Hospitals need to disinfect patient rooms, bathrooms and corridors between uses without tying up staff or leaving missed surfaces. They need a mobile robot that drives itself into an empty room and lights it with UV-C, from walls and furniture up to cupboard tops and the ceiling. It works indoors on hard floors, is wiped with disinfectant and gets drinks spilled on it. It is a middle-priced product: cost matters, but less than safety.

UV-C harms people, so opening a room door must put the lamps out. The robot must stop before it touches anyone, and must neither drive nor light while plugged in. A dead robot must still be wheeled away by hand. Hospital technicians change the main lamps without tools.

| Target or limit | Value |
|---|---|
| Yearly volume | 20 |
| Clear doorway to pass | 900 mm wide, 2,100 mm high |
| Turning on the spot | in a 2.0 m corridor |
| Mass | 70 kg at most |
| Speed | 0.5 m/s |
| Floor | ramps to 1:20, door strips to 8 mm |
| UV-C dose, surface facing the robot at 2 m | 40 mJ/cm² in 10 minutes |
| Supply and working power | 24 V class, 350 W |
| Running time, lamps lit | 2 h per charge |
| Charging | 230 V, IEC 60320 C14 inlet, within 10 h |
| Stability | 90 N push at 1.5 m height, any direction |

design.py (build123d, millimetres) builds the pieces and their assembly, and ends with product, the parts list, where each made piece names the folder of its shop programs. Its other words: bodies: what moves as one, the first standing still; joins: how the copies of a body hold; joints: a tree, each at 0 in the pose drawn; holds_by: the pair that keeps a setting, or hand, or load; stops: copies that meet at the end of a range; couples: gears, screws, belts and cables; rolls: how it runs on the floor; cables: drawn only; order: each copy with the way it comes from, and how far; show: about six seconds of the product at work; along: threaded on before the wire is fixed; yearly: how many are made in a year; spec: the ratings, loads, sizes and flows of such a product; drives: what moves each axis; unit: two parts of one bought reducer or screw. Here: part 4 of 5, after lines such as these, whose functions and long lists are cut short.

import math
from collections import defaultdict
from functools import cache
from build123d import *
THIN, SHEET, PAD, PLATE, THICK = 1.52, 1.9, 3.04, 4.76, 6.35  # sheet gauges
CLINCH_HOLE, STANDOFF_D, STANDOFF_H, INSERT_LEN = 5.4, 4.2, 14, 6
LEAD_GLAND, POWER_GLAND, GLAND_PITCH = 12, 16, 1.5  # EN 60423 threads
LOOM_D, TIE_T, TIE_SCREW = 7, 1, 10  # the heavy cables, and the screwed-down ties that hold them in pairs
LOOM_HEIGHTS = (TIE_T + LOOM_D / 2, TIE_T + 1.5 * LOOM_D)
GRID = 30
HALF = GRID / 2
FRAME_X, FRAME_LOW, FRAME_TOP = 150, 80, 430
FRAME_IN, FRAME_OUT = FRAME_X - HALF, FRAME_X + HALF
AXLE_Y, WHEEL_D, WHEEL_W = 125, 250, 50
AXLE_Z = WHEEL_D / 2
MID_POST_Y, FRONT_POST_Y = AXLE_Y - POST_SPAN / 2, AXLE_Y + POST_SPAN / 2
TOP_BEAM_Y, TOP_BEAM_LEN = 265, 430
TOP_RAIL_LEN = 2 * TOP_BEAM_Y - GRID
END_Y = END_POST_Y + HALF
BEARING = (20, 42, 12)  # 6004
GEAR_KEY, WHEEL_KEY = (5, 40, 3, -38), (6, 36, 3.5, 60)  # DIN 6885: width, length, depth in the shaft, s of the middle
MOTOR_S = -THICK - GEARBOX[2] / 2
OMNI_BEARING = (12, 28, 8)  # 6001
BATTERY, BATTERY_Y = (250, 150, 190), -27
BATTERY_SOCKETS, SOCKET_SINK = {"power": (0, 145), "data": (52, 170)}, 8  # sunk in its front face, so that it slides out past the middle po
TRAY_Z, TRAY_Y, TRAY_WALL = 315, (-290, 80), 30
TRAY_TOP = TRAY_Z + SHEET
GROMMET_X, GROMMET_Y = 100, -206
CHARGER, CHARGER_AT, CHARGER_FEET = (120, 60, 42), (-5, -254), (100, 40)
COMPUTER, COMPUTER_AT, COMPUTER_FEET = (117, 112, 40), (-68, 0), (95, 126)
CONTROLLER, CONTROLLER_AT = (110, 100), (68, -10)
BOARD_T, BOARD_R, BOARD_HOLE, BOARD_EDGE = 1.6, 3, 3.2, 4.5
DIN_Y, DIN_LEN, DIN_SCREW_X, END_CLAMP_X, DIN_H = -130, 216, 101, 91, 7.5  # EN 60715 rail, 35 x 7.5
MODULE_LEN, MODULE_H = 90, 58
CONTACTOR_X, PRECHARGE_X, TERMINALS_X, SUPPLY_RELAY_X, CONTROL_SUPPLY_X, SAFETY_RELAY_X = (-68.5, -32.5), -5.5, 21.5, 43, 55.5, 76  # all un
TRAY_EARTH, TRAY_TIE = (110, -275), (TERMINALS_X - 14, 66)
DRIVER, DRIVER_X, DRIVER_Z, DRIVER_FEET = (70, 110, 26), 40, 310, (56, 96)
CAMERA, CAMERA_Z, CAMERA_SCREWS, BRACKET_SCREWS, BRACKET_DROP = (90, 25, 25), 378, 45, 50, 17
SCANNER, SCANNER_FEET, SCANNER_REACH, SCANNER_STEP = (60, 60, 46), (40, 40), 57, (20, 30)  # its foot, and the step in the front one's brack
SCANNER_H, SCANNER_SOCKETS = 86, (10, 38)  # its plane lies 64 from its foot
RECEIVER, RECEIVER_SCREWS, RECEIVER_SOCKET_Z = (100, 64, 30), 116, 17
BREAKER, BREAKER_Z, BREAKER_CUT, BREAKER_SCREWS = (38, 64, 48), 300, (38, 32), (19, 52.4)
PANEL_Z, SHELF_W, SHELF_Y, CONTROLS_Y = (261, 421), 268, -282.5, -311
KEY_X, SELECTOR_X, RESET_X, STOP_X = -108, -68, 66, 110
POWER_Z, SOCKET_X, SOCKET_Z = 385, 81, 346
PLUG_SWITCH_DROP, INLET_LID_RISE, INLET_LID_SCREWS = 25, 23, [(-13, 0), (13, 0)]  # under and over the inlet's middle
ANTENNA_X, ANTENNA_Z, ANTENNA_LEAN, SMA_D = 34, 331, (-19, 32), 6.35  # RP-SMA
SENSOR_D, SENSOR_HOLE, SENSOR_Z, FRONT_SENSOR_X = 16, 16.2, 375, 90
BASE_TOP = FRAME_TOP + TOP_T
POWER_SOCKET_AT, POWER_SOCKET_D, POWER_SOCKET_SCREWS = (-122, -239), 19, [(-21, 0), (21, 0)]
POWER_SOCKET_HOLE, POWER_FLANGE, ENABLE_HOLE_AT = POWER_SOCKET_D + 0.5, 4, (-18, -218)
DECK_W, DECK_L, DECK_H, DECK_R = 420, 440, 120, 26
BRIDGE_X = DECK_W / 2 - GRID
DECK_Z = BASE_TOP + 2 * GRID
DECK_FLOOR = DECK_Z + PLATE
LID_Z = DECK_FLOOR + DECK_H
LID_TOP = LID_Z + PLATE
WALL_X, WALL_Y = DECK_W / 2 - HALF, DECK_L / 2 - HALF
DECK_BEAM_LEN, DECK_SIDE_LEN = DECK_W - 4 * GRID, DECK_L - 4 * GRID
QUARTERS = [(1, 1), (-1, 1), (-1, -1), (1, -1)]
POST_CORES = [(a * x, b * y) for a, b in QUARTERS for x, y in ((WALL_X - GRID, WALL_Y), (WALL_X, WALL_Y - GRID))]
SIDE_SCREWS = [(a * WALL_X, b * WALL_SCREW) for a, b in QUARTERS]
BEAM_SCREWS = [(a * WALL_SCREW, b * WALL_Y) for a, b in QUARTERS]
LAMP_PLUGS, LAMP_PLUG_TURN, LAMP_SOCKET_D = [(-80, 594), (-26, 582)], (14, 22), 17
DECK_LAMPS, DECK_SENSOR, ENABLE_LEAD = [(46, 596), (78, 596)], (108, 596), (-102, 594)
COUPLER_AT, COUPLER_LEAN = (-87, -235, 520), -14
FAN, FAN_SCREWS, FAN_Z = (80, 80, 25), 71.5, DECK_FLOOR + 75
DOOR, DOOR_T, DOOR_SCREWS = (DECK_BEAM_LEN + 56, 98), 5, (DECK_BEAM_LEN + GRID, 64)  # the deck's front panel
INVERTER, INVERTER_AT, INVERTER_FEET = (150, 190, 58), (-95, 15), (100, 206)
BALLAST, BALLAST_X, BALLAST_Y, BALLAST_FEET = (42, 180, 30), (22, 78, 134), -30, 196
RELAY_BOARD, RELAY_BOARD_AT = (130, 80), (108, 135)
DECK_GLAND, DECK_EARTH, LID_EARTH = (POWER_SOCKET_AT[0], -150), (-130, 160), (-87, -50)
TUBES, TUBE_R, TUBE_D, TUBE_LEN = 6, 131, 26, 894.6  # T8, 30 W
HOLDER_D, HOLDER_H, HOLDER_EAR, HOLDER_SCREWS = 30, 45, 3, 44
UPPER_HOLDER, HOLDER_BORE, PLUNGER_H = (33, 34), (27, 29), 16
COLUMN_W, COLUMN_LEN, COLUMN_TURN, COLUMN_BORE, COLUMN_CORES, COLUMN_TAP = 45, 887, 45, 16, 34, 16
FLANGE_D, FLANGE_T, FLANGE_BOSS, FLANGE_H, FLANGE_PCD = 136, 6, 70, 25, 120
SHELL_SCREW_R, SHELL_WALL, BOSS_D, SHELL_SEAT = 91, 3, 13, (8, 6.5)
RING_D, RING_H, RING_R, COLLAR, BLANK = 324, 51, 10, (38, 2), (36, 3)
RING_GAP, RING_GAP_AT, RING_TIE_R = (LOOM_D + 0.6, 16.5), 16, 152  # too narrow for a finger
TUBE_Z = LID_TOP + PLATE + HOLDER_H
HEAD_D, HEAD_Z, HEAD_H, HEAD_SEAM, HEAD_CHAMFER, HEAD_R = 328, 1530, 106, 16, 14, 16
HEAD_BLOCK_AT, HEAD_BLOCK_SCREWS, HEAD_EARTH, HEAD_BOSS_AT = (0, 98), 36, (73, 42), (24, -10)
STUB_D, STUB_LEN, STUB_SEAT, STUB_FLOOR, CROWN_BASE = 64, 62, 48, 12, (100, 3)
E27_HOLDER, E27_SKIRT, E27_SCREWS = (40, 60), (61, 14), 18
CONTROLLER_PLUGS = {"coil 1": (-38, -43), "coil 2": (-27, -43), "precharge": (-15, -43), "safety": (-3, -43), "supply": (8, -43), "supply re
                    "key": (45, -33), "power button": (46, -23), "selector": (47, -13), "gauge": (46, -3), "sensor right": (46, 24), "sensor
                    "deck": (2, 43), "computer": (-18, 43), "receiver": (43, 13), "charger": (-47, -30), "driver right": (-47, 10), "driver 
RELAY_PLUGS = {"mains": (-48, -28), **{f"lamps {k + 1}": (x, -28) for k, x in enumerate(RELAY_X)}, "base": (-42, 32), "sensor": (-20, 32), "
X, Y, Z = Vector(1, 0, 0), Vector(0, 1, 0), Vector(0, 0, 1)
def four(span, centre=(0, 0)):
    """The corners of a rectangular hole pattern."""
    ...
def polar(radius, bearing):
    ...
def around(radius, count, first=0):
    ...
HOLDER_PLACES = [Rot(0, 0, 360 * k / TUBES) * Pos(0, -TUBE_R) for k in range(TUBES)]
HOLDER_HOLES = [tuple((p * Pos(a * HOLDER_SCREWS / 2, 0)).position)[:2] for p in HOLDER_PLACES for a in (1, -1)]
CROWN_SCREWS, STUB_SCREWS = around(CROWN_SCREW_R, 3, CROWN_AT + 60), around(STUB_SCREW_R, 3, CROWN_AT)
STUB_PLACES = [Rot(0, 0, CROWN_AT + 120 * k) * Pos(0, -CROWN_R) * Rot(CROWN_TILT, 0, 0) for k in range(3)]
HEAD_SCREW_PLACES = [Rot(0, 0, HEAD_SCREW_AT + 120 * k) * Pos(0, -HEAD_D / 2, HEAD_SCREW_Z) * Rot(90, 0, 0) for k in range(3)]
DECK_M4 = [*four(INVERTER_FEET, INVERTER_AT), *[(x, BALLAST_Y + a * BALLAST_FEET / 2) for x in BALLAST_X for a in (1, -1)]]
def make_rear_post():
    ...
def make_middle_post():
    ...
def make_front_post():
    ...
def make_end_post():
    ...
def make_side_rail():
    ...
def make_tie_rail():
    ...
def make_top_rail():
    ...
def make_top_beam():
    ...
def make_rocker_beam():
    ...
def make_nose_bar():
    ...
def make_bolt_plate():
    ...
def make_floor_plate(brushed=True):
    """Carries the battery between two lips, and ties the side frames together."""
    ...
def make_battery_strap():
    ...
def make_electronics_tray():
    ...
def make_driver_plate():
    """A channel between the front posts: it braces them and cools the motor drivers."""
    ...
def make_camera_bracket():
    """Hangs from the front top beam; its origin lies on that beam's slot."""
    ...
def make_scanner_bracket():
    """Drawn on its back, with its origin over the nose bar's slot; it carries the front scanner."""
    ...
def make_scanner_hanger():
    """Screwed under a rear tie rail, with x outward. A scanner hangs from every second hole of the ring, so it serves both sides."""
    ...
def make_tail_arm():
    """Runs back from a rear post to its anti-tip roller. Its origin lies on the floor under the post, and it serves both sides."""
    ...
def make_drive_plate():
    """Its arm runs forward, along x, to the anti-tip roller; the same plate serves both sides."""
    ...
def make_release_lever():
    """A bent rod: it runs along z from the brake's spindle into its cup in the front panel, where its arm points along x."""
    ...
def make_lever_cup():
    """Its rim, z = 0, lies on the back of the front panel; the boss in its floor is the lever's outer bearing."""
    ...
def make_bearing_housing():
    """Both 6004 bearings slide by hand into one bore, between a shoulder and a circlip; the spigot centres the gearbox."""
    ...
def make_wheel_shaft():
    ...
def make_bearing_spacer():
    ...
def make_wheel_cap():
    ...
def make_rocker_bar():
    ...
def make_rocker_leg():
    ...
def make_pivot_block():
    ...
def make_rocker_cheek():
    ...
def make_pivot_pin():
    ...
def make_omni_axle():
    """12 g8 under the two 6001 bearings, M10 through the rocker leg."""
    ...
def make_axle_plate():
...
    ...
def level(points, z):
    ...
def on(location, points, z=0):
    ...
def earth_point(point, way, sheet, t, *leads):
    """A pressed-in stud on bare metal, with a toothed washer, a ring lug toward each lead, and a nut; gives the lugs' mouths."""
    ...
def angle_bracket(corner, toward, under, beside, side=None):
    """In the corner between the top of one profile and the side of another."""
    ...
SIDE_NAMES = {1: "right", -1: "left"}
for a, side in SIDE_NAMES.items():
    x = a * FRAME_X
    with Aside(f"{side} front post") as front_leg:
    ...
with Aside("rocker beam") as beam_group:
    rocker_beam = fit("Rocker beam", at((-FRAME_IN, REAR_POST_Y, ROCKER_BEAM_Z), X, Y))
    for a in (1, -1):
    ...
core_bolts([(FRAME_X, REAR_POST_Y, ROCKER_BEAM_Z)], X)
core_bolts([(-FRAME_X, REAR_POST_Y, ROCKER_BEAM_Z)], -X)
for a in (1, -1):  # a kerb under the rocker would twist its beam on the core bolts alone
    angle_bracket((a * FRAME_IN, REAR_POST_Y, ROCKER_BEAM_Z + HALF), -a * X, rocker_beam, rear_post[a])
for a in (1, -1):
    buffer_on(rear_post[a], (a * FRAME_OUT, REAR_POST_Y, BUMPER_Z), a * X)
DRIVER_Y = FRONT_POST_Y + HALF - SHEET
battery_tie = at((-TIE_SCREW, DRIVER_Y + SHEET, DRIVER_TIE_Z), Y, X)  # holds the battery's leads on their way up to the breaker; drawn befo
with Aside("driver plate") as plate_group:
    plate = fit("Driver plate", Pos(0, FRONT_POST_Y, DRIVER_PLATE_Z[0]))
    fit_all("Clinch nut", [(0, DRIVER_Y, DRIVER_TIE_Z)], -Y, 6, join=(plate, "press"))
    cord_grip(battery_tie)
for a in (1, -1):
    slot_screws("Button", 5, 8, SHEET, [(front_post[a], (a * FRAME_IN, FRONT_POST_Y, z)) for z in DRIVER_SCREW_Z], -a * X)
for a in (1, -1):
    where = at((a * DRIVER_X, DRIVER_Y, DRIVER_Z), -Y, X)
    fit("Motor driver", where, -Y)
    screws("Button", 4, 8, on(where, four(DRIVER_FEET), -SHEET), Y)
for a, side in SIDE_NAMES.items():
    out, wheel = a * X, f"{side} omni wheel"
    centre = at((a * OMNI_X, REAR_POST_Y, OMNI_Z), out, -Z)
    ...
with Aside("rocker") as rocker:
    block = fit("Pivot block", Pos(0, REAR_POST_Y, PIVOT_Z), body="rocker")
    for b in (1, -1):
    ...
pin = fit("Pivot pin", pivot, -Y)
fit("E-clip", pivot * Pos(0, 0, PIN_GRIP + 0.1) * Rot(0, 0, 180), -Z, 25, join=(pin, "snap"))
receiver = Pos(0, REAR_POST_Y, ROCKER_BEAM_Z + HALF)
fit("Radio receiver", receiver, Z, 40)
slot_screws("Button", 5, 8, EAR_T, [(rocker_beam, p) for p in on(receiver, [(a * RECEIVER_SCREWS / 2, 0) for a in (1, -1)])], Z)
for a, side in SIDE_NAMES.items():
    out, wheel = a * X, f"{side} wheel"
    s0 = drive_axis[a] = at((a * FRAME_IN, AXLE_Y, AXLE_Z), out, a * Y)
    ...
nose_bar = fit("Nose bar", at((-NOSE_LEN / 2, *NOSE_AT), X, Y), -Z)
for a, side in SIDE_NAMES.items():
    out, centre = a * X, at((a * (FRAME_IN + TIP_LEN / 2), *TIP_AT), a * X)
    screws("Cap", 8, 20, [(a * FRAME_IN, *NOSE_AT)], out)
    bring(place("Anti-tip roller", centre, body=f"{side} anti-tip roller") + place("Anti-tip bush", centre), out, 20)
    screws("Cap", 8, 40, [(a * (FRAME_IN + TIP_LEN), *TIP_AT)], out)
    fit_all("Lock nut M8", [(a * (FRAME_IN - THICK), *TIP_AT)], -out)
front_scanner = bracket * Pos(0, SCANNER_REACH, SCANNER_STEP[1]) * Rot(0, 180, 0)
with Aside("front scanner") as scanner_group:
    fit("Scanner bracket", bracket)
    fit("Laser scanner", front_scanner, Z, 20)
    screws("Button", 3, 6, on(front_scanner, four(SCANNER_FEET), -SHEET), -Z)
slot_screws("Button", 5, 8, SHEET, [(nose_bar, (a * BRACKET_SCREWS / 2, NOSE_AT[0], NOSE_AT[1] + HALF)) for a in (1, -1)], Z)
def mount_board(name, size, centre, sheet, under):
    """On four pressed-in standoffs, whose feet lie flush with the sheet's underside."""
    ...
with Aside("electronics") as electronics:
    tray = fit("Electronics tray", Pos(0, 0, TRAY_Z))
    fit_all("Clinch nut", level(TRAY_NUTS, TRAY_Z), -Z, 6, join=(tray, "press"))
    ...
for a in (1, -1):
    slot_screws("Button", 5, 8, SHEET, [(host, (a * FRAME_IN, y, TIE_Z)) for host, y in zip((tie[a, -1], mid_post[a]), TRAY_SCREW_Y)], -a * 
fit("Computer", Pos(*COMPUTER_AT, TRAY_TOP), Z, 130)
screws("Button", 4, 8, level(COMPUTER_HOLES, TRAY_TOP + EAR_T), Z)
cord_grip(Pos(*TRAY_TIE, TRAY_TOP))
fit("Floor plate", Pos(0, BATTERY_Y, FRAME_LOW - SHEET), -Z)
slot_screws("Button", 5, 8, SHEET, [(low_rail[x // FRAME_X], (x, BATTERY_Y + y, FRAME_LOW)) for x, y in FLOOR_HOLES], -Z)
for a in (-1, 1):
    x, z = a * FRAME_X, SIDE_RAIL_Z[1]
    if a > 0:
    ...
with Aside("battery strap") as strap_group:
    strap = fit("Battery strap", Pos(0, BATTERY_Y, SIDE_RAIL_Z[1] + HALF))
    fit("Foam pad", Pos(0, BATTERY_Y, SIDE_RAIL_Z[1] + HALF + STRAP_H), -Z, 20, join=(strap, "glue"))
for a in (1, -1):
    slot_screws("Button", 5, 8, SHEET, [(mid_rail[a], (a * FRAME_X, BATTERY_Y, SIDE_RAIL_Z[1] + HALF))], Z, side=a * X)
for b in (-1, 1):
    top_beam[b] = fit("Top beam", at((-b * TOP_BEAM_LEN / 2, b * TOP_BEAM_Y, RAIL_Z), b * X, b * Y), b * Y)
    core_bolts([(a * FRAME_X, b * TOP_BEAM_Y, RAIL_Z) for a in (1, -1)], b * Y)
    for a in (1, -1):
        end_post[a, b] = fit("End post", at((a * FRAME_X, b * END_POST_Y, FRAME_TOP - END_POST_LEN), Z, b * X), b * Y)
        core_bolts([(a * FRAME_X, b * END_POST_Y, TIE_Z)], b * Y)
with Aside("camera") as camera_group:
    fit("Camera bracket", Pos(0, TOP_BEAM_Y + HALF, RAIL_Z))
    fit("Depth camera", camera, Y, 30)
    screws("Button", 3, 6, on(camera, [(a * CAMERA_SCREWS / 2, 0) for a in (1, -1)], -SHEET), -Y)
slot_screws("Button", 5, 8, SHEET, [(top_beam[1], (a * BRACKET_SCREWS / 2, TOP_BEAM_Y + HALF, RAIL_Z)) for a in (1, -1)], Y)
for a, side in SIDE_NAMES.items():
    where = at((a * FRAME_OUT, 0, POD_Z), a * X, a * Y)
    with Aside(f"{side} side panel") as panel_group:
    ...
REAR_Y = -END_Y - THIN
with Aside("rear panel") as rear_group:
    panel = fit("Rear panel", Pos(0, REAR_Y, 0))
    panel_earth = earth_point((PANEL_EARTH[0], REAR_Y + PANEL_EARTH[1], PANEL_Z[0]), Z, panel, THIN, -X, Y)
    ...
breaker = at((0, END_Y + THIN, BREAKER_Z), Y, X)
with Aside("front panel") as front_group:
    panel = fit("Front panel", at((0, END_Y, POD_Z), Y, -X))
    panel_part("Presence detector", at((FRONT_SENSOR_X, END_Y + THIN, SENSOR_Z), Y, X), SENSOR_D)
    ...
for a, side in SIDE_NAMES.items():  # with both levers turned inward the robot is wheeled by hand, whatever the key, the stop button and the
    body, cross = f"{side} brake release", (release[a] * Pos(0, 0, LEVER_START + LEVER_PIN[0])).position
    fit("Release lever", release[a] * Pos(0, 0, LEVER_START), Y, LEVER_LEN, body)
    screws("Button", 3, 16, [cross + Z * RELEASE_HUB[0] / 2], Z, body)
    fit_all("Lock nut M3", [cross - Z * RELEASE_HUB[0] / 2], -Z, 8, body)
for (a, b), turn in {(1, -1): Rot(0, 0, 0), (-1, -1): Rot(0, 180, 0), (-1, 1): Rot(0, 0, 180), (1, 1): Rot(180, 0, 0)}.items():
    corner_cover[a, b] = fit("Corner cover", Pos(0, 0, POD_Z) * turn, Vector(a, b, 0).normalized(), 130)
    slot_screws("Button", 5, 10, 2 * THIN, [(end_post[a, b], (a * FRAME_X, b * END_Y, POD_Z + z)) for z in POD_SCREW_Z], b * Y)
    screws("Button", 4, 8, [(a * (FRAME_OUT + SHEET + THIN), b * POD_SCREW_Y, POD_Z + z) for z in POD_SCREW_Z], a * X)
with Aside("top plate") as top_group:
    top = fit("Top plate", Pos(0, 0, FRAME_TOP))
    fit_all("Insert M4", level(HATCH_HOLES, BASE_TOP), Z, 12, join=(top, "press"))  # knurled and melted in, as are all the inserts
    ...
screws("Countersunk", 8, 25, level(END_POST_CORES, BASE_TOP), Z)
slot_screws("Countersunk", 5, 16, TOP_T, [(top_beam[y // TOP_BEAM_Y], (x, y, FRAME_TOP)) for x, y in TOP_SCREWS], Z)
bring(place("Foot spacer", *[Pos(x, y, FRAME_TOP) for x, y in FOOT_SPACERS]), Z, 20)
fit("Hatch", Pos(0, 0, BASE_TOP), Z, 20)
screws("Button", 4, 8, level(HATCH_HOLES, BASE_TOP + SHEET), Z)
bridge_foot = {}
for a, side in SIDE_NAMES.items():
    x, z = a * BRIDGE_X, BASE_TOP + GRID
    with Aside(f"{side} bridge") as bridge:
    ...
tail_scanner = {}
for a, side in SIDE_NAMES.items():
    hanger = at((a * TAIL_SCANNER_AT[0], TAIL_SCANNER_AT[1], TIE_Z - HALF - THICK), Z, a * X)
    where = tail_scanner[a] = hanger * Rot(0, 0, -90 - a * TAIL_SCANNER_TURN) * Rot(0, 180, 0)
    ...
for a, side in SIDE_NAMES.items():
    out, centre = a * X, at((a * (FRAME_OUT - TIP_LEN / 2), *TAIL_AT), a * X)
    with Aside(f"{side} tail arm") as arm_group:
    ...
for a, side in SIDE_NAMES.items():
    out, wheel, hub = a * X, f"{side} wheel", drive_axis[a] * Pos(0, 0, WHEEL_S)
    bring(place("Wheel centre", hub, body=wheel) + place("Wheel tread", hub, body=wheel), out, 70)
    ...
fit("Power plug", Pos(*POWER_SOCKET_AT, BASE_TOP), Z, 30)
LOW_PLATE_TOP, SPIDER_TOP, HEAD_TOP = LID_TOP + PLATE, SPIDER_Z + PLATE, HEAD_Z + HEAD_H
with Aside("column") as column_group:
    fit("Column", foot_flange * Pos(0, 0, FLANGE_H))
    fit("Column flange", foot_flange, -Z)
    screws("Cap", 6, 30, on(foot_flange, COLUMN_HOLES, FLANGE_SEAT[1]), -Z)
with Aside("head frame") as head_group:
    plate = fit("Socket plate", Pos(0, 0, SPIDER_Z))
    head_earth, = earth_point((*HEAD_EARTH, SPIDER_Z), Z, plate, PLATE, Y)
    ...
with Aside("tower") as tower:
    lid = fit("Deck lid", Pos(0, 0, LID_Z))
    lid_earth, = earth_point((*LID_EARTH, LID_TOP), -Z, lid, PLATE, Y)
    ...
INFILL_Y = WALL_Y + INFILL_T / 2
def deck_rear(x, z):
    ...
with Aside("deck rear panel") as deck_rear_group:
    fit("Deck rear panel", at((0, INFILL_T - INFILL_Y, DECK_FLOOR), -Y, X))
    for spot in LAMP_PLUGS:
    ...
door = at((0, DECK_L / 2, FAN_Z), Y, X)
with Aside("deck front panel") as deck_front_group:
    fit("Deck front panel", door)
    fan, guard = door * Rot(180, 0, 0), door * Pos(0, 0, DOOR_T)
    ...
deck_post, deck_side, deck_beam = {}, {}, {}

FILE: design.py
with Aside("deck") as deck:
    deck_floor = fit("Deck floor", Pos(0, 0, DECK_Z))
    mount_board("Relay board", RELAY_BOARD, RELAY_BOARD_AT, deck_floor, DECK_Z)
    fit(f"Cable gland M{POWER_GLAND}", Pos(*DECK_GLAND, DECK_FLOOR), Z, 12)
    fit("Gland nut", at((*DECK_GLAND, DECK_Z), -Z), -Z, 8)
    fit("Inverter", Pos(*INVERTER_AT, DECK_FLOOR), Z)
    bring(place("Ballast", *[Pos(x, BALLAST_Y, DECK_FLOOR) for x in BALLAST_X]), Z)
    screws("Button", 4, 8, level(DECK_M4, DECK_FLOOR + EAR_T), Z)
    deck_earth = earth_point((*DECK_EARTH, DECK_Z), Z, deck_floor, PLATE, -Y, X, -X)
    for k, (a, b) in enumerate(QUARTERS):
        deck_post[a, b] = fit("Deck post", Pos(a * (DECK_W / 2 - GRID), b * (DECK_L / 2 - GRID), DECK_FLOOR) * Rot(0, 0, 90 * k), Z)
    screws("Countersunk", 5, 16, level(POST_CORES, DECK_Z), -Z)
    for a in (1, -1):
        deck_side[a] = fit("Deck side", at((a * WALL_X, -DECK_SIDE_LEN / 2, DECK_FLOOR + DECK_H / 2), Y, Z), a * X)
    deck_beam[-1] = fit("Deck rear beam", at((-DECK_BEAM_LEN / 2, -WALL_Y, DECK_FLOOR + GRID), X, Z), -Y)
    deck_beam[1] = fit("Deck front beam", at((-DECK_BEAM_LEN / 2, WALL_Y, DECK_FLOOR + HALF), X, Z), Y)
    walls = [(deck_side[a], p) for (a, b), p in zip(QUARTERS, SIDE_SCREWS)]
    slot_screws("Countersunk", 5, 12, PLATE, [(host, (*p, DECK_FLOOR)) for host, p in walls + [(deck_beam[b], p) for (a, b), p in zip(QUARTERS, BEAM_SCREWS)]], -Z)
    bring(deck_rear_group, Z, 110)
    bring(tower, Z)
    screws("Countersunk", 5, 16, level(POST_CORES, LID_TOP), Z)
    slot_screws("Countersunk", 5, 12, PLATE, [(host, (*p, LID_Z)) for host, p in walls], Z)
bring(deck, Z, 100)
for a, b in QUARTERS:
    angle_bracket((a * (BRIDGE_X - HALF), b * DECK_L / 2, DECK_Z), b * Y, bridge_foot[a, b], deck_post[a, b])
bring(deck_front_group, Y)
slot_screws("Button", 5, 12, DOOR_T, [(deck_post[1 if p.X > 0 else -1, 1], p) for p in on(door, four(DOOR_SCREWS))], Y)
coupler = Pos(COUPLER_AT) * Rot(0, COUPLER_LEAN, 0)
fit("Lead coupler", coupler, -Y, 20)  # it hangs in the red lead
lamp_plugs = [deck_rear(*spot) * Rot(0, 0, turn) for spot, turn in zip(LAMP_PLUGS, LAMP_PLUG_TURN)]
for where in lamp_plugs:
    fit("Lamp plug", where, -Y, 20)

# ---------------------------------------------------------------- 10. lamps, head cover and crown
# In service a tube is changed without tools: pushed 11 up against its plunger, its foot is swung out over the ring's edge, and it is drawn down out of the head.
for p in HOLDER_PLACES:
    foot = Pos(0, 0, TUBE_Z) * p
    glass, *caps = place("UV tube lamp", foot) + place("Tube cap", foot, foot * Pos(0, 0, TUBE_LEN) * Rot(0, 180, 0))
    bring([glass, *caps], Z, TUBE_LEN + 60)
    joins.extend([cap, glass, "glue"] for cap in caps)  # cemented on by the lamp's maker
    bring(place("Upper tube holder", Pos(0, 0, SPIDER_TOP) * p) + place("Holder plunger", foot * Pos(0, 0, TUBE_LEN) * Rot(0, 180, 0)), Z, 35)
screws("Button", 3, 8, level(HOLDER_HOLES, SPIDER_TOP + HOLDER_EAR), Z)
crown_seats = [Pos(0, 0, HEAD_TOP) * p * Pos(0, 0, STUB_SEAT) for p in STUB_PLACES]
with Aside("crown hub") as hub_group:
    crown_hub = fit("Crown hub", Pos(0, 0, HEAD_TOP))
    fit_all("Insert M4", level(STUB_SCREWS, HEAD_TOP), -Z, 12, join=(crown_hub, "press"))
with Aside("head cover") as cover_group:
    cover = fit("Head cover", Pos(0, 0, HEAD_TOP) * Rot(0, 180, 0))
    fit_all("Insert M5", level(CROWN_SCREWS, HEAD_TOP), Z, 12, join=(cover, "press"))
    bring(hub_group, Z, 20)
    screws("Cap", 4, 12, level(STUB_SCREWS, HEAD_TOP - 2 * SHELL_WALL), -Z)
    screws("Cap", 5, 10, level(CROWN_SCREWS, HEAD_TOP + CROWN_BASE[1]), Z)
    for seat in crown_seats:
        fit("Crown holder", seat, axis(seat), 30)
        fit_all("Tapping screw", on(seat, [(a * E27_SCREWS / 2, 0) for a in (1, -1)], 3), axis(seat), 75)
bring(cover_group, Z, 110)
for p in HEAD_SCREW_PLACES:
    screws("Button", 4, 10, on(Pos(0, 0, HEAD_Z) * p, [(0, 0)]), axis(p))
for seat in crown_seats:
    lamp = seat * Pos(0, 0, E27_HOLDER[1])
    bring(place("Crown lamp base", lamp) + place("Crown lamp glass", lamp), axis(seat), 35)

# Each profile takes its slot nuts from the end before it goes in; their sprung balls keep them in place, in upright slots too.
for step in [s for entry in order for s in entry.get("steps", [entry])]:
    step["put"] = [f"@{c} with its nuts" if c in slot_nuts else c for c in step["put"]]
order[:0] = [{"group": f"{host} with its nuts", "steps": [{"put": [host]}, {"put": nuts, "from": listed(axis(located[host])), "travel": TOP_RAIL_LEN}]} for host, nuts in slot_nuts.items()]

# ================================================================ wiring
# Supply rails
#   BATTERY  25.6 V, 40 A    battery > two-pole breaker on the front panel > terminal block; the charger (230 V inlet, 29.2 V, 5 A) joins there, on a fused branch
#   ON       25.6 V, 3 A     BATTERY > supply relay > computer (which passes it to the three scanners, and USB to the camera), control supply, radio receiver and battery gauge
#                            The relay's coil hangs on the key. The power button pulls it in, the chip holds it, and lets go after a second press; off, nothing draws current.
#   CONTROL  24 V, 0.6 A     control supply > safety relay and controller board, whose regulator gives 5 V, 0.5 A to its chips and the presence detectors
#   SAFE 1   24 V, 0.2 A     plug switch > safety relay's first contact > charger's inhibit contact > coil of contactor 1; and > receiver's first door contact > first lamp relay
#   SAFE 2   24 V, 0.3 A     its second contact > coil of contactor 2, precharge relay, and the second lamp relay with fan and signal lamps, which return by the second door contact
#                            The safety relay has four inputs of two channels: the stop button in series with the receiver's stop contacts, and each scanner's outputs.
#                            The reset button starts it only if all four are closed, and both contactors' mirror contacts too.
#   POWER    25.6 V, 40 A    BATTERY > contactor 1 > contactor 2 > terminal block > both motor drivers (6 A, 12 A peak each) and the deck (11 A)
#                            The precharge module bridges contactor 2 through 4.7 ohm, until the chip reads 90% on POWER.
#   LAMPS    230 V, 1.1 A    inverter on POWER > fuse > two relays in series > three twin ballasts and the crown lamps
# Loads and inputs
#   motors, brakes, encoders        their own driver's phase, brake and encoder sockets; a released brake's switch disables its driver
#   drivers, battery's BMS          the computer's CAN bus
#   scanners' data, camera, RJ45    the computer, which has the left antenna for its Wi-Fi
#   controller board                the computer's RS-232 port. The chip drops both contactors 0.1 s after the computer falls silent, and the watchdog does if the chip hangs.
#   scanners' safety outputs        safety relay. The fields reach 300 ahead and behind: 0.2 s at 0.5 m/s, 65 of braking and 100 of tolerance need 265.
#                                   They reach 170 aside: the tail's 0.25 m/s needs 166, and the crown overhangs by 45. What overhangs the scan planes is the camera's and the map's.
#   cord                            while the inlet is live, full battery or not, the charger's inhibit contact keeps contactor 1 open: no drive, no lamps, brakes on
#                                   A plug also holds the inlet's lid off the plug switch, which does the same with a dead cord.
#   door switches, remote stop      radio receiver, on the right antenna. A door that opens drops both lamp relays until the operator arms it again from outside;
#                                   the remote stop, or 0.5 s without radio, drops the safety relay too. The set's transmitters stay at the doors and with the operator
#   key, power button, selector     controller board, by the shelf's leads
#   stop and reset buttons          safety relay
#   battery gauge                   ON, by the controller board, whose chip reads that voltage too
#   presence detectors              controller board; the rear one through the relay board and the red lead. A line is high only while its detector works and sees nobody.
#                                   They back the door switches up, before the lamps strike and at each halt. They are blanked only while both drivers' running contacts are closed:
#                                   each closes as its wheel starts, and opens 3 s after it stands. On the move the computer watches the scans for legs, out to 10 m.
#   first lamp relay                the first door contact, and gates on the controller board: detectors, watchdog and chip must agree. The chip only listens to their lines, by a shift register.
#   second lamp relay, fan          the second door contact, and the chip; it reads the lamps' voltage back, and drops both contactors if they burn unasked
#   two signal lamps                relay board: one for SAFE 2, one for the lamps
#   tubes                           ballast > deck sockets > the two black cables > one loom round the lower holders, one up the column and round the upper ones
#   crown lamps                     the fourth outlet > the column's cable > head terminals
# Earth
#   base     inlet > rear panel's stud > tray's stud
#   module   inverter > deck floor's stud > the lid's stud, and by a core of the column's cable the upper socket plate's; the tower is bolted on bare faces
cables = []
BLACK_LEAD, RED_LEAD, GREY_LEAD, WHITE_LEAD, EARTH_LEAD, SAFETY_LEAD = "black rubber", "#a3202c plastic", "grey plastic", "white plastic", "#8fb02a plastic", "yellow plastic"


def cable(d, finish, *corners, hanging=()):
    """A lead through corners, each rounded to a little over three diameters; where it hangs free it sweeps."""
    points = [Vector(c) for c in corners]
    ways = [(b - a).normalized() for a, b in zip(points, points[1:])]
    through = [(points[0], ways[0])]
    for before, p, after, a, b in zip(points, points[1:], points[2:], ways, ways[1:]):
        back = 3.2 * d * math.tan(math.radians(a.get_angle(b)) / 2)
        if any(p == Vector(h) for h in hanging):
            back = 0.47 * min((p - before).length, (p - after).length)
        through += [(p - a * back, a), (p + b * back, b)]
    through.append((points[-1], ways[-1]))
    cables.append({"d": d, "finish": finish, "through": [["frame", listed(p), listed(w)] for p, w in through]})


def rise(port, z, lead):
    """From a socket (point, way out) to the height at which its lead runs."""
    point, way = Vector(port[0]), port[1]
    knee = point if way.Z else point + way * lead
    return [point, *([] if way.Z else [knee]), Vector(knee.X, knee.Y, z)]


def hop(d, finish, start, end, z, *via):
    lead = 3.2 * d + 1.5
    cable(d, finish, *rise(start, z, lead), *level(via, z), *rise(end, z, lead)[::-1])


def loop(d, finish, start, end):
    """Between two sockets side by side."""
    out = start[1] * (3.2 * d + 1.5)
    cable(d, finish, start[0], Vector(start[0]) + out, Vector(end[0]) + out, end[0])


def module(x, side, z=22):
    return (x, DIN_Y + side * MODULE_LEN / 2, TRAY_TOP + DIN_H + z), side * Y


def computer(socket, side):
    return (COMPUTER_AT[0] + 20 * socket, COMPUTER_AT[1] + side * (COMPUTER[1] / 2 + 2), TRAY_TOP + 24), side * Y


def controller(plug):
    return Vector(*CONTROLLER_AT, TRAY_Z + STANDOFF_H + BOARD_T) + Vector(*CONTROLLER_PLUGS[plug], PLUG_H), Z


def relays(plug):
    return Vector(*RELAY_BOARD_AT, DECK_Z + STANDOFF_H + BOARD_T) + Vector(*RELAY_PLUGS[plug], PLUG_H), Z


def driver(a, x, z=DRIVER_Z + 38):
    return (a * DRIVER_X + x, DRIVER_Y - DRIVER[2] - 2, z), -Y


def module_top(x, side, row=0):
    return (x, DIN_Y + side * (MODULE_LEN / 2 - 5 - 12 * row), TRAY_TOP + DIN_H + 40), Z


def scanner_lead(where, socket, length):
    """Straight out of one of a scanner's two sockets."""
    return on(where, [(socket * SCANNER_SOCKETS[0], -SCANNER[1] / 2 - 2 - y) for y in (0, length)], SCANNER_SOCKETS[1])


def grommet(a, outward, forward):
    """One of four places for a lead in a grommet of the tray."""
    return a * (GROMMET_X + 2.2 * outward), GROMMET_Y + 2.2 * forward


def battery(socket):
    x, z = BATTERY_SOCKETS[socket]
    return Vector(x, BATTERY_Y + BATTERY[1] / 2 - SOCKET_SINK, FRAME_LOW + z)


PLUG_H, LOOM_Z, BEHIND_MODULES = 1, 392, DIN_Y - MODULE_LEN / 2 - 26

# Battery, breaker, charger and power
for a, finish, terminal, high in zip((-1, 1), (RED_LEAD, BLACK_LEAD), (TERMINALS_X + 5, TERMINALS_X + 12), LOOM_HEIGHTS):
    start, (line, load) = battery("power") + X * 8 * a, on(breaker, [(a * 8, b * 14) for b in (1, -1)], -THIN - BREAKER[2])
    grip = battery_tie.position + Y * high
    cable(4.6, finish, start, start + Y * 30, (grip.X, grip.Y, start.Z - high), (grip.X, grip.Y, line.Z + LOOM_HEIGHTS[1] - high), line - Y * 20, line)
    cable(4.6, finish, load, load - Y * 60, (load.X, load.Y - 60, LOOM_Z), *rise(module(terminal, 1, 34), LOOM_Z, 16)[::-1])
start, end = battery("data"), Vector(driver(1, 20)[0])
cable(4, GREY_LEAD, start, start + Y * 56, (end.X, start.Y + 56, end.Z), end)
cable(6.5, BLACK_LEAD, (SOCKET_X, REAR_Y + 20, SOCKET_Z), (SOCKET_X, CHARGER_AT[1], SOCKET_Z), (CHARGER_AT[0] + CHARGER[0] / 2 + 2, CHARGER_AT[1], SOCKET_Z))
cable(2.5, EARTH_LEAD, (SOCKET_X - 9, REAR_Y + 20, SOCKET_Z), (SOCKET_X - 9, REAR_Y + 31, SOCKET_Z), panel_earth[0] - X * 14, panel_earth[0])
cable(2.5, EARTH_LEAD, panel_earth[1], panel_earth[1] + Y * 8.5, tray_earth - Y * 9, tray_earth)
hop(4, RED_LEAD, ((CHARGER_AT[0] - CHARGER[0] / 2 - 2, CHARGER_AT[1], SOCKET_Z), -X), module(TERMINALS_X, -1, 30), LOOM_Z - 10)
hop(4.6, RED_LEAD, module(TERMINALS_X - 13, -1, 30), module(CONTACTOR_X[0] - 9, -1, 30), LOOM_Z + 6)
loop(4.6, RED_LEAD, module(CONTACTOR_X[0] - 9, 1, 8), module(CONTACTOR_X[1] - 9, 1, 8))
loop(4.6, RED_LEAD, module(CONTACTOR_X[1] - 9, -1, 8), module(TERMINALS_X - 13, -1, 8))
loop(3, RED_LEAD, module(CONTACTOR_X[1] - 9, 1), module(PRECHARGE_X, 1))
loop(3, RED_LEAD, module(PRECHARGE_X, -1, 16), module(TERMINALS_X - 6, -1, 16))
loop(3, RED_LEAD, module(TERMINALS_X, -1, 4), module(SUPPLY_RELAY_X, -1, 4))
loop(3, RED_LEAD, module(TERMINALS_X + 14, -1, 12), module(CONTROL_SUPPLY_X, -1, 12))
loop(3, RED_LEAD, module(CONTROL_SUPPLY_X, 1, 8), module(SAFETY_RELAY_X, 1, 8))
start, end = Vector(module(TERMINALS_X - 6, 1, 24)[0]), Vector(computer(2, -1)[0])
cable(3.5, BLACK_LEAD, start, (start.X, (start.Y + end.Y) / 2, start.Z), (end.X, (start.Y + end.Y) / 2, end.Z), end)
hop(3, RED_LEAD, module_top(CONTROL_SUPPLY_X, 1), controller("supply"), LOOM_Z - 14)
hop(3, RED_LEAD, module_top(TERMINALS_X + 15, 1), controller("battery"), LOOM_Z + 8)
end = Vector(module(TERMINALS_X + 9, -1, 20)[0])
cable(LOOM_D, BLACK_LEAD, (*POWER_SOCKET_AT, BASE_TOP - 22), (*POWER_SOCKET_AT, LOOM_Z), (end.X, end.Y - 24, LOOM_Z), end - Y * 24, end)

# Drives
for a, high in zip((1, -1), LOOM_HEIGHTS):
    start, grip, end = Vector(module(TRAY_TIE[0], 1, high - 4)[0]), Vector(*TRAY_TIE, TRAY_TOP + high), Vector(driver(a, 0)[0])
    cable(LOOM_D, RED_LEAD, start, start + Y * 10, grip - Y * 105, grip + Y * 22, end - Y * 20, end)
    for d, finish, z in zip((6, 3.5, 4.5), (BLACK_LEAD, RED_LEAD, GREY_LEAD), LEAD_Z):
        cable(d, finish, (a * (FRAME_IN + MOTOR_S + LEAD_X), AXLE_Y, AXLE_Z + z), (a * DRIVER_X, AXLE_Y, AXLE_Z + z), driver(a, 0, AXLE_Z + z)[0])
start, end = Vector(computer(1, 1)[0]), Vector(driver(-1, -20)[0])
cable(4, GREY_LEAD, start, start + Y * 20, end - Y * 60, end)
loop(4, GREY_LEAD, driver(-1, 20), driver(1, -20))

# Computer
hop(3.5, GREY_LEAD, computer(2, 1), controller("computer"), LOOM_Z - 18)
way_out = rise(computer(0, 1), LOOM_Z - 4, 15)
cable(4, BLACK_LEAD, *way_out, (way_out[-1].X, TOP_BEAM_Y - 45, LOOM_Z - 4), (way_out[-1].X, END_Y - 14, CAMERA_Z), (-CAMERA[0] / 2, END_Y - 14, CAMERA_Z))
hop(4.5, GREY_LEAD, ((-SOCKET_X, REAR_Y + 24, SOCKET_Z), Y), computer(-2, -1), LOOM_Z + 3)
hop(2.5, BLACK_LEAD, ((-ANTENNA_X, REAR_Y + 9, ANTENNA_Z), Y), computer(0, -1), LOOM_Z - 5)

# Scanners: the black lead goes to the computer, and the yellow one to the safety relay
for a, finish, port, z, via in ((-1, BLACK_LEAD, computer(-1, 1), LOOM_Z + 2, []), (1, SAFETY_LEAD, module_top(SAFETY_RELAY_X + 8, 1, 1), LOOM_Z - 3, [(128, 60), (128, -60)])):
    lead, riser = scanner_lead(front_scanner, a, 16), (a * (FRAME_IN - THICK - 4), FRONT_POST_Y + HALF + 5)  # along the nose bar and up beside a front post
    cable(4, finish, *lead, (riser[0], lead[1].Y, lead[1].Z), (*riser, lead[1].Z + 10), (*riser, z), *level(via, z), *rise(port, z, 15)[::-1])
for a, forward, finish, port, z in ((-1, -1, BLACK_LEAD, computer(-1, -1), LOOM_Z + 8), (-1, 1, SAFETY_LEAD, module_top(SAFETY_RELAY_X - 8, -1, 1), LOOM_Z - 1),
                                    (1, 1, BLACK_LEAD, computer(1, -1), LOOM_Z + 10), (1, -1, SAFETY_LEAD, module_top(SAFETY_RELAY_X + 8, -1, 1), LOOM_Z + 14)):
    lead, hole = scanner_lead(tail_scanner[a], a * forward, 15), grommet(a, 1, forward)
    cable(4, finish, *lead, (*hole, lead[1].Z), (*hole, z), *rise(port, z, 15)[::-1])

# Radio receiver: its antenna, its stop contacts, and its supply with the door contacts
end = receiver.position + Vector(ANTENNA_X, -RECEIVER[1] / 2 - 2, RECEIVER_SOCKET_Z)
cable(2.5, BLACK_LEAD, *rise(((ANTENNA_X, REAR_Y + 9, ANTENNA_Z), Y), end.Z, 22), end)
for forward, finish, port, z in ((1, SAFETY_LEAD, module_top(SAFETY_RELAY_X + 8, -1), LOOM_Z - 10), (-1, GREY_LEAD, controller("receiver"), LOOM_Z + 2)):
    hole = grommet(1, -1, forward)
    cable(4, finish, (RECEIVER[0] / 2 + 2, hole[1], end.Z), (*hole, end.Z), (*hole, z), *rise(port, z, 0)[::-1])

# Safety relay
for x, z in ((RESET_X, 10), (STOP_X, 22)):
    cable(4, GREY_LEAD, (x, CONTROLS_Y, PANEL_Z[1] - SWITCH_DEPTH), (x, CONTROLS_Y, LOOM_Z - 18), *rise(module(SAFETY_RELAY_X + (x - RESET_X) / 4 - 5, -1, z), LOOM_Z - 18, 15)[::-1])
start, end = Vector(SOCKET_X, REAR_Y + SENSOR_DEPTH, SOCKET_Z - PLUG_SWITCH_DROP), Vector(module(SAFETY_RELAY_X + 5, -1, 4)[0])
cable(3, GREY_LEAD, start, start + Y * 20, end - Y * 20, end)  # plug switch
hop(3, WHITE_LEAD, module_top(CONTACTOR_X[0], -1), module_top(CONTACTOR_X[1] - 3, -1), LOOM_Z - 14)
hop(3, WHITE_LEAD, module_top(CONTACTOR_X[1] + 3, -1), module_top(SAFETY_RELAY_X, -1), LOOM_Z - 14)

# Controller board
CORES, SHEATHED = [(1.6, RED_LEAD, -1.25), (1.6, BLACK_LEAD, 1.25)], [(3, GREY_LEAD, 0)]  # single cores on the two pins of a plug, or one lead
for k, (plug, x, depth, leads) in enumerate((("key", KEY_X, SWITCH_DEPTH, SHEATHED), ("selector", SELECTOR_X, SWITCH_DEPTH, SHEATHED), ("gauge", 17, 16, CORES))):
    low, high = LOOM_Z - 16, LOOM_Z + 18 + 4 * k
    route = [(x, CONTROLS_Y, PANEL_Z[1] - depth), (x, CONTROLS_Y, low), (x, BEHIND_MODULES, low), (x, BEHIND_MODULES, high), *rise(controller(plug), high, 0)[::-1]]
    for d, finish, aside in leads:
        cable(d, finish, *[Vector(p) + X * aside for p in route])
cable(3, GREY_LEAD, (0, REAR_Y + SWITCH_DEPTH, POWER_Z), (0, BEHIND_MODULES, POWER_Z), (0, BEHIND_MODULES, LOOM_Z + 14), *rise(controller("power button"), LOOM_Z + 14, 0)[::-1])
for k, (plug, x) in enumerate((("safety", SAFETY_RELAY_X), ("supply relay", SUPPLY_RELAY_X), ("precharge", PRECHARGE_X), ("coil 2", CONTACTOR_X[1]), ("coil 1", CONTACTOR_X[0]))):
    hop(3, WHITE_LEAD, module_top(x, 1), controller(plug), LOOM_Z - 10 + 4 * (k % 3))
for a, side in SIDE_NAMES.items():
    hop(3, GREY_LEAD, ((a * (FRAME_OUT + SHEET - SENSOR_DEPTH), 0, SENSOR_Z), -a * X), controller(f"sensor {side}"), LOOM_Z + 4, *[(128, 40), (100, 40)] * (a > 0))
hop(3, GREY_LEAD, ((FRONT_SENSOR_X, END_Y + THIN - SENSOR_DEPTH, SENSOR_Z), -Y), controller("sensor front"), LOOM_Z + 4)
for a, side in SIDE_NAMES.items():
    hop(3, WHITE_LEAD, ((a * DRIVER_X, DRIVER_Y - DRIVER[2] / 2, DRIVER_Z + DRIVER[1] / 2 + 2), Z), controller(f"driver {side}"), LOOM_Z - 11)
hop(3, WHITE_LEAD, ((CHARGER_AT[0] - CHARGER[0] / 2 - 2, CHARGER_AT[1] + 7, SOCKET_Z), -X), controller("charger"), LOOM_Z - 20,
    *[(-END_CLAMP_X - 7, y) for y in (DIN_Y - MODULE_LEN / 2, controller("charger")[0].Y)])

# Base to deck: the red lead hangs in a slack loop behind the deck; with its coupler and the power plug undone, the module lifts off
DECK_LOOM_Z, SOCKET_BACK = DECK_FLOOR + 75, SENSOR_DEPTH - INFILL_Y
low, high = coupler.position, (coupler * Pos(0, 0, COUPLER[1])).position
SLACK = [(-72, -228, 508), (-102, -229, 490), (-97, -232, 450), low + (low - high) * 2.1]
cable(3, RED_LEAD, *rise(controller("deck"), LOOM_Z + 6, 0), (*ENABLE_HOLE_AT, LOOM_Z + 6), (*ENABLE_HOLE_AT, BASE_TOP + 8), *SLACK, low, hanging=SLACK)
cable(3, RED_LEAD, high, high + (high - low) / 2, (ENABLE_LEAD[0], -226, ENABLE_LEAD[1]), (ENABLE_LEAD[0], -150, ENABLE_LEAD[1]), *rise(relays("base"), ENABLE_LEAD[1] + 12, 0)[::-1])
INVERTER_Z, INVERTER_END, studs = DECK_FLOOR + 36, INVERTER[1] / 2 + 4, Vector(*INVERTER_AT, DECK_FLOOR) + Vector(*INVERTER_STUDS, INVERTER[2] + 2)
cable(9, BLACK_LEAD, (POWER_SOCKET_AT[0], POWER_SOCKET_AT[1] + 30, BASE_TOP + 26), (*DECK_GLAND, BASE_TOP + 26), (*DECK_GLAND, studs.Z + 31), studs + Z * 31, studs)

# Deck
hop(5, BLACK_LEAD, ((INVERTER_AT[0] + 30, INVERTER_AT[1] + INVERTER_END, INVERTER_Z), Y), relays("mains"), DECK_LOOM_Z)
cable(2.5, EARTH_LEAD, (DECK_EARTH[0], INVERTER_AT[1] + INVERTER_END, INVERTER_Z), (DECK_EARTH[0], deck_earth[0].Y - 11, INVERTER_Z), deck_earth[0] - Y * 11, deck_earth[0])
hop(2.5, EARTH_LEAD, (deck_earth[1], X), (lid_earth, Y), DECK_LOOM_Z - 8)
hop(2.5, EARTH_LEAD, (deck_earth[2], -X), ((LAMP_PLUGS[0][0], SOCKET_BACK, LAMP_PLUGS[0][1]), Y), DECK_LOOM_Z - 5)
for k, x in enumerate(BALLAST_X):
    hop(4, BLACK_LEAD, ((x, BALLAST_Y + BALLAST[1] / 2 + 2, DECK_FLOOR + 20), Y), relays(f"lamps {k + 1}"), DECK_LOOM_Z - 20)
    for a, (u, z) in zip((-1, 1), LAMP_PLUGS):  # to the tubes' upper ends, and to their lower ends
        pole = Vector(u, SOCKET_BACK, z) + Vector(3 * (k % 2 * 2 - 1), 0, 3 * (k // 2 * 2 - 1))
        cable(4, WHITE_LEAD, *rise(((x + 6 * a, BALLAST_Y - BALLAST[1] / 2 - 2, DECK_FLOOR + 20), -Y), pole.Z, 15), pole + Y * (34 - 7 * k), pole)
pole = Vector(LAMP_PLUGS[0][0] + 3, SOCKET_BACK, LAMP_PLUGS[0][1] + 3)
cable(4, BLACK_LEAD, *rise(relays("lamps 4"), pole.Z, 0), pole + Y * 60, pole)
for plug, (x, z), leads in (("signal 1", DECK_LAMPS[0], CORES), ("signal 2", DECK_LAMPS[1], CORES), ("sensor", DECK_SENSOR, SHEATHED)):
    route = [(x, SOCKET_BACK, z), (x, SOCKET_BACK + 15, z), (x, SOCKET_BACK + 40, z + 16), *rise(relays(plug), z + 16, 0)[::-1]]
    for d, finish, aside in leads:
        cable(d, finish, *[Vector(p) + X * aside for p in route])
for d, finish, aside in CORES:
    y, z = DECK_L / 2 - FAN[2] + 5, FAN_Z + aside
    cable(d, finish, (FAN[0] / 2, y, z), (FAN[0] / 2 + 15, y, z), *rise((relays("fan")[0] + X * aside, Z), z, 0)[::-1])

# Tower
HOLDER_CENTRES = level(around(TUBE_R, TUBES), 0)
CHANNEL_Z, BLOCK_TOP, LOOM_OVER_PLATE = LOW_PLATE_TOP + FLANGE_T + 5.5, SPIDER_TOP + 20, 16
under, over = ([(*polar(r, RING_GAP_AT), LID_TOP + high) for r in (RING_D / 2 + 12, RING_TIE_R - 12)] for high in LOOM_HEIGHTS)
cable(LOOM_D, BLACK_LEAD, *on(lamp_plugs[0], [(36, 0), (104, 0)], 21), (50, -DECK_L / 2 - 3, LID_TOP + 22), *over, (*polar(60, COLUMN_TURN), CHANNEL_Z),
      (0, 0, CHANNEL_Z), (0, 0, BLOCK_TOP - 4), (0, HEAD_BLOCK_AT[1] - 10, BLOCK_TOP - 4))
holder = HOLDER_CENTRES[1] + Z * (LOW_PLATE_TOP + LOOM_OVER_PLATE)
cable(LOOM_D, BLACK_LEAD, *on(lamp_plugs[1], [(36, 0), (68, 0)], 21), (56, -DECK_L / 2 - 12, LID_TOP + 13), *under, (*polar(108, 32), LID_TOP + 14), holder + Vector(*polar(HOLDER_D / 2, -60)))
cable(2.5, EARTH_LEAD, head_earth, head_earth + Y * 15, (45, HEAD_BLOCK_AT[1], BLOCK_TOP - 8), (HEAD_BLOCK_SCREWS / 2 - 4, HEAD_BLOCK_AT[1], BLOCK_TOP - 8))
for first, d, z in ((0, HOLDER_D, LOW_PLATE_TOP + LOOM_OVER_PLATE), (2, UPPER_HOLDER[0], SPIDER_TOP + LOOM_OVER_PLATE)):
    for k in range(TUBES - 1):
        p, q = HOLDER_CENTRES[first - k], HOLDER_CENTRES[first - k - 1]
        side = (q - p).normalized() * d / 2
        cable(4.5, WHITE_LEAD, p + side + Z * z, q - side + Z * z)
start, holder = Vector(HEAD_BLOCK_SCREWS / 2 - 4, HEAD_BLOCK_AT[1] - 5, SPIDER_TOP + LOOM_OVER_PLATE + 1), HOLDER_CENTRES[2] + Z * (SPIDER_TOP + LOOM_OVER_PLATE + 1)
cable(4.5, WHITE_LEAD, start, holder + Vector(*polar(55, 240)), holder + Vector(*polar(UPPER_HOLDER[0] / 2, 240)))
for k, (seat, x, detour) in enumerate(zip(crown_seats, (-9, 0, 9), ([264], [354, 54], [130]))):  # with slack, so that the cover lifts far enough to unplug them
    knee = seat.position - axis(seat) * (STUB_SEAT + 21 + 5 * k)
    cable(4, WHITE_LEAD, seat.position, knee, *level([polar(95, b) for b in detour], knee.Z), (x, HEAD_BLOCK_AT[1] - 4, knee.Z), (x, HEAD_BLOCK_AT[1] - 4, BLOCK_TOP))


def copies(name, piece):
    return [where * piece for where in places[name]]


if __name__ == "__main__":
    assembly = Compound(children=[
        *copies("Front post", make_front_post()),  # Front post
        *copies("Tie rail", make_tie_rail()),  # Tie rail
        *copies("Rear post", make_rear_post()),  # Rear post
        *copies("Side rail", make_side_rail()),  # Side rail
        *copies("Bolt plate", make_bolt_plate()),  # Bolt plate
        *copies("Middle post", make_middle_post()),  # Middle post
        *copies("Top rail", make_top_rail()),  # Top rail
        *copies("Rocker beam", make_rocker_beam()),  # Rocker beam
        *copies("Buffer", make_buffer()),  # Buffer
        *copies("Rocker cheek", make_rocker_cheek()),  # Rocker cheek
        *copies("Angle bracket", make_angle_bracket()),  # Angle bracket
        *copies("Driver plate", make_driver_plate()),  # Driver plate
        *copies("Motor driver", make_motor_driver()),  # Motor driver
        *copies("Omni hub", make_omni_hub()),  # Omni hub
        *copies("Omni roller", make_omni_roller()),  # Omni roller
        *copies("Omni bearing outer ring", make_outer_ring(OMNI_BEARING)),  # Omni bearing outer ring
        *copies("Omni bearing inner ring", make_inner_ring(OMNI_BEARING)),  # Omni bearing inner ring
        *copies("Omni spacer", make_omni_spacer()),  # Omni spacer
        *copies("Omni axle", make_omni_axle()),  # Omni axle
        *copies("Axle collar", make_axle_collar()),  # Axle collar
        *copies("Pivot block", make_pivot_block()),  # Pivot block
        *copies("Flanged bush", make_flanged_bush()),  # Flanged bush
        *copies("Rocker leg", make_rocker_leg()),  # Rocker leg
        *copies("Rocker bar", make_rocker_bar()),  # Rocker bar
        *copies("Axle plate", make_axle_plate()),  # Axle plate
        *copies("Pivot pin", make_pivot_pin()),  # Pivot pin
        *copies("E-clip", make_e_clip()),  # E-clip
        *copies("Wheel shaft", make_wheel_shaft()),  # Wheel shaft
        *copies("Wheel bearing inner ring", make_inner_ring(BEARING)),  # Wheel bearing inner ring
        *copies("Wheel bearing outer ring", make_outer_ring(BEARING)),  # Wheel bearing outer ring
        *copies("Bearing spacer", make_bearing_spacer()),  # Bearing spacer
        *copies("Shaft circlip", make_shaft_circlip()),  # Shaft circlip
        *copies("Gearbox key", make_key(GEAR_KEY)),  # Gearbox key
        *copies("Wheel key", make_key(WHEEL_KEY)),  # Wheel key
        *copies("Bearing housing", make_bearing_housing()),  # Bearing housing
        *copies("Bore circlip", make_bore_circlip()),  # Bore circlip
        *copies("Drive plate", make_drive_plate()),  # Drive plate
        *copies("Dowel", make_dowel()),  # Dowel
        *copies("Motor rotor", make_motor_rotor()),  # Motor rotor
        *copies("Gearbox input", make_gearbox_input()),  # Gearbox input
        *copies("Gearbox case", make_gearbox_case()),  # Gearbox case
        *copies("Gearbox output", make_gearbox_output()),  # Gearbox output
        *copies("Motor stator", make_motor_stator()),  # Motor stator
        *copies("Motor brake", make_motor_brake()),  # Motor brake
        *copies("Motor encoder", make_motor_encoder()),  # Motor encoder
        *copies("Release spindle", make_release_spindle()),  # Release spindle
        *copies("Release lever", make_release_lever()),  # Release lever
        *copies("Lever cup", make_lever_cup()),  # Lever cup
        *copies("Nose bar", make_nose_bar()),  # Nose bar
        *copies("Anti-tip roller", make_tip_roller()),  # Anti-tip roller
        *copies("Anti-tip bush", make_tip_bush()),  # Anti-tip bush
        *copies("Battery strap", make_battery_strap()),  # Battery strap
        *copies("Foam pad", make_foam_pad()),  # Foam pad
        *copies("Floor plate", make_floor_plate()),  # Floor plate
        *copies("Battery", make_battery()),  # Battery
        *copies("Electronics tray", make_electronics_tray()),  # Electronics tray
        *copies("Controller board", make_controller_board()),  # Controller board
        *copies("Grommet", make_grommet()),  # Grommet
        *copies("Earth stud", make_earth_stud()),  # Earth stud
        *copies("Toothed washer", make_toothed_washer()),  # Toothed washer
        *copies("Earth lug", make_earth_lug()),  # Earth lug
        *copies("DIN rail", make_din_rail()),  # DIN rail
        *copies("Breaker", make_breaker()),  # Breaker
        *copies("Contactor", make_contactor()),  # Contactor
        *copies("Terminal block", make_terminal_block()),  # Terminal block
        *copies("Precharge module", make_precharge_module()),  # Precharge module
        *copies("Supply relay", make_supply_relay()),  # Supply relay
        *copies("Safety relay", make_safety_relay()),  # Safety relay
        *copies("Control supply", make_control_supply()),  # Control supply
        *copies("End clamp", make_end_clamp()),  # End clamp
        *copies("Charger", make_charger()),  # Charger
        *copies("Computer", make_computer()),  # Computer
        *copies("Cord grip", make_cord_grip()),  # Cord grip
        *copies("Top beam", make_top_beam()),  # Top beam
        *copies("End post", make_end_post()),  # End post
        *copies("Camera bracket", make_camera_bracket()),  # Camera bracket
        *copies("Depth camera", make_depth_camera()),  # Depth camera
        *copies("Side panel", make_side_panel()),  # Side panel
        *copies("Presence detector", make_presence_detector()),  # Presence detector
        *copies("Rear panel", make_rear_panel()),  # Rear panel
        *copies("Battery gauge", make_battery_gauge()),  # Battery gauge
        *copies("Key switch", make_key_switch()),  # Key switch
        *copies("Switch key", make_switch_key()),  # Switch key
        *copies("Selector", make_selector()),  # Selector
        *copies("Reset button", make_reset_button()),  # Reset button
        *copies("Stop switch", make_stop_switch()),  # Stop switch
        *copies("Stop mushroom", make_stop_mushroom()),  # Stop mushroom
        *copies("Mains inlet", make_mains_inlet()),  # Mains inlet
        *copies("Plug switch", make_plug_switch()),  # Plug switch
        *copies("Inlet lid", make_inlet_lid()),  # Inlet lid
        *copies("Network socket", make_network_socket()),  # Network socket
        *copies("Power button", make_power_button()),  # Power button
        *copies("Antenna", make_antenna()),  # Antenna
        *copies("Front panel", make_front_panel()),  # Front panel
        *copies("Corner cover", make_corner_cover()),  # Corner cover
        *copies("Top plate", make_top_plate()),  # Top plate
        *copies("Laser scanner", make_laser_scanner()),  # Laser scanner
        *copies("Scanner bracket", make_scanner_bracket()),  # Scanner bracket
        *copies("Scanner hanger", make_scanner_hanger()),  # Scanner hanger
        *copies("Tail arm", make_tail_arm()),  # Tail arm
        *copies("Radio receiver", make_radio_receiver()),  # Radio receiver
        *copies("Shelf seal", make_shelf_seal()),  # Shelf seal
        *copies("Hatch seal", make_hatch_seal()),  # Hatch seal
        *copies("Power socket", make_power_socket()),  # Power socket
        *copies("Foot spacer", make_foot_spacer()),  # Foot spacer
        *copies("Hatch", make_hatch()),  # Hatch
        *copies("Bridge rail", make_bridge_rail()),  # Bridge rail
        *copies("Bridge foot", make_bridge_foot()),  # Bridge foot
        *copies("Foot cap", make_foot_cap()),  # Foot cap
        *copies("Bridge joiner", make_bridge_joiner()),  # Bridge joiner
        *copies("Wheel centre", make_wheel_centre()),  # Wheel centre
        *copies("Wheel tread", make_wheel_tread()),  # Wheel tread
        *copies("Brush strip", make_brush_strip()),  # Brush strip
        *copies("Wheel cap", make_wheel_cap()),  # Wheel cap
        *copies("Safety washer", make_safety_washer()),  # Safety washer
        *copies("Power plug", make_power_plug()),  # Power plug
        *copies("Column", make_column()),  # Column
        *copies("Column flange", make_column_flange()),  # Column flange
        *copies("Socket plate", make_socket_plate()),  # Socket plate
        *copies("Head terminals", make_head_terminals()),  # Head terminals
        *copies("Head tray", make_head_tray()),  # Head tray
        *copies("Deck lid", make_deck_lid()),  # Deck lid
        *copies("Lower tube holder", make_lower_tube_holder()),  # Lower tube holder
        *copies("Lower ring", make_lower_ring()),  # Lower ring
        *copies("Deck rear panel", make_deck_rear_panel()),  # Deck rear panel
        *copies("Lamp socket", make_lamp_socket()),  # Lamp socket
        *copies("Signal lamp", make_signal_lamp()),  # Signal lamp
        *copies("Deck front panel", make_deck_front_panel()),  # Deck front panel
        *copies("Fan", make_fan()),  # Fan
        *copies("Fan filter", make_fan_filter()),  # Fan filter
        *copies("Deck floor", make_deck_floor()),  # Deck floor
        *copies("Relay board", make_relay_board()),  # Relay board
        *copies("Inverter", make_inverter()),  # Inverter
        *copies("Ballast", make_ballast()),  # Ballast
        *copies("Deck post", make_deck_post()),  # Deck post
        *copies("Deck side", make_deck_side()),  # Deck side
        *copies("Deck rear beam", make_deck_rear_beam()),  # Deck rear beam
        *copies("Deck front beam", make_deck_front_beam()),  # Deck front beam
        *copies("Lead coupler", make_lead_coupler()),  # Lead coupler
        *copies("Lamp plug", make_lamp_plug()),  # Lamp plug
        *copies("UV tube lamp", make_uv_tube()),  # UV tube lamp
        *copies("Tube cap", make_tube_cap()),  # Tube cap
        *copies("Upper tube holder", make_upper_tube_holder()),  # Upper tube holder
        *copies("Holder plunger", make_holder_plunger()),  # Holder plunger
        *copies("Crown hub", make_crown_hub()),  # Crown hub
        *copies("Head cover", make_head_cover()),  # Head cover
        *copies("Crown holder", make_crown_holder()),  # Crown holder
        *copies("Crown lamp base", make_crown_lamp_base()),  # Crown lamp base
        *copies("Crown lamp glass", make_crown_lamp_glass()),  # Crown lamp glass
        *copies("Antenna nut", make_panel_nut(SMA_D)),  # Antenna nut
        *copies("Button screw M3x6", make_button_screw(3, 6)),  # Button screw M3x6
        *copies("Button screw M3x8", make_button_screw(3, 8)),  # Button screw M3x8
        *copies("Button screw M3x10", make_button_screw(3, 10)),  # Button screw M3x10
        *copies("Button screw M3x16", make_button_screw(3, 16)),  # Button screw M3x16
        *copies("Button screw M4x8", make_button_screw(4, 8)),  # Button screw M4x8
        *copies("Button screw M4x10", make_button_screw(4, 10)),  # Button screw M4x10
        *copies("Button screw M4x40", make_button_screw(4, 40)),  # Button screw M4x40
        *copies("Button screw M5x8", make_button_screw(5, 8)),  # Button screw M5x8
        *copies("Button screw M5x10", make_button_screw(5, 10)),  # Button screw M5x10
        *copies("Button screw M5x12", make_button_screw(5, 12)),  # Button screw M5x12
        *copies("Button screw M6x12", make_button_screw(6, 12)),  # Button screw M6x12
        *copies("Cable gland M12", make_cable_gland(LEAD_GLAND)),  # Cable gland M12
        *copies("Cable gland M16", make_cable_gland(POWER_GLAND)),  # Cable gland M16
        *copies("Cap screw M4x12", make_cap_screw(4, 12)),  # Cap screw M4x12
        *copies("Cap screw M4x40", make_cap_screw(4, 40)),  # Cap screw M4x40
        *copies("Cap screw M4x45", make_cap_screw(4, 45)),  # Cap screw M4x45
        *copies("Cap screw M5x10", make_cap_screw(5, 10)),  # Cap screw M5x10
        *copies("Cap screw M6x12", make_cap_screw(6, 12)),  # Cap screw M6x12
        *copies("Cap screw M6x14", make_cap_screw(6, 14)),  # Cap screw M6x14
        *copies("Cap screw M6x20", make_cap_screw(6, 20)),  # Cap screw M6x20
        *copies("Cap screw M6x25", make_cap_screw(6, 25)),  # Cap screw M6x25
        *copies("Cap screw M6x30", make_cap_screw(6, 30)),  # Cap screw M6x30
        *copies("Cap screw M6x35", make_cap_screw(6, 35)),  # Cap screw M6x35
        *copies("Cap screw M6x40", make_cap_screw(6, 40)),  # Cap screw M6x40
        *copies("Cap screw M6x50", make_cap_screw(6, 50)),  # Cap screw M6x50
        *copies("Cap screw M8x20", make_cap_screw(8, 20)),  # Cap screw M8x20
        *copies("Cap screw M8x40", make_cap_screw(8, 40)),  # Cap screw M8x40
        *copies("Cap screw M8x50", make_cap_screw(8, 50)),  # Cap screw M8x50
        *copies("Clinch nut", make_clinch_nut()),  # Clinch nut
        *copies("Countersunk screw M3x12", make_countersunk_screw(3, 12)),  # Countersunk screw M3x12
        *copies("Countersunk screw M5x12", make_countersunk_screw(5, 12)),  # Countersunk screw M5x12
        *copies("Countersunk screw M5x16", make_countersunk_screw(5, 16)),  # Countersunk screw M5x16
        *copies("Countersunk screw M8x25", make_countersunk_screw(8, 25)),  # Countersunk screw M8x25
        *copies("Gland nut", make_gland_nut()),  # Gland nut
        *copies("Insert M4", make_insert(4)),  # Insert M4
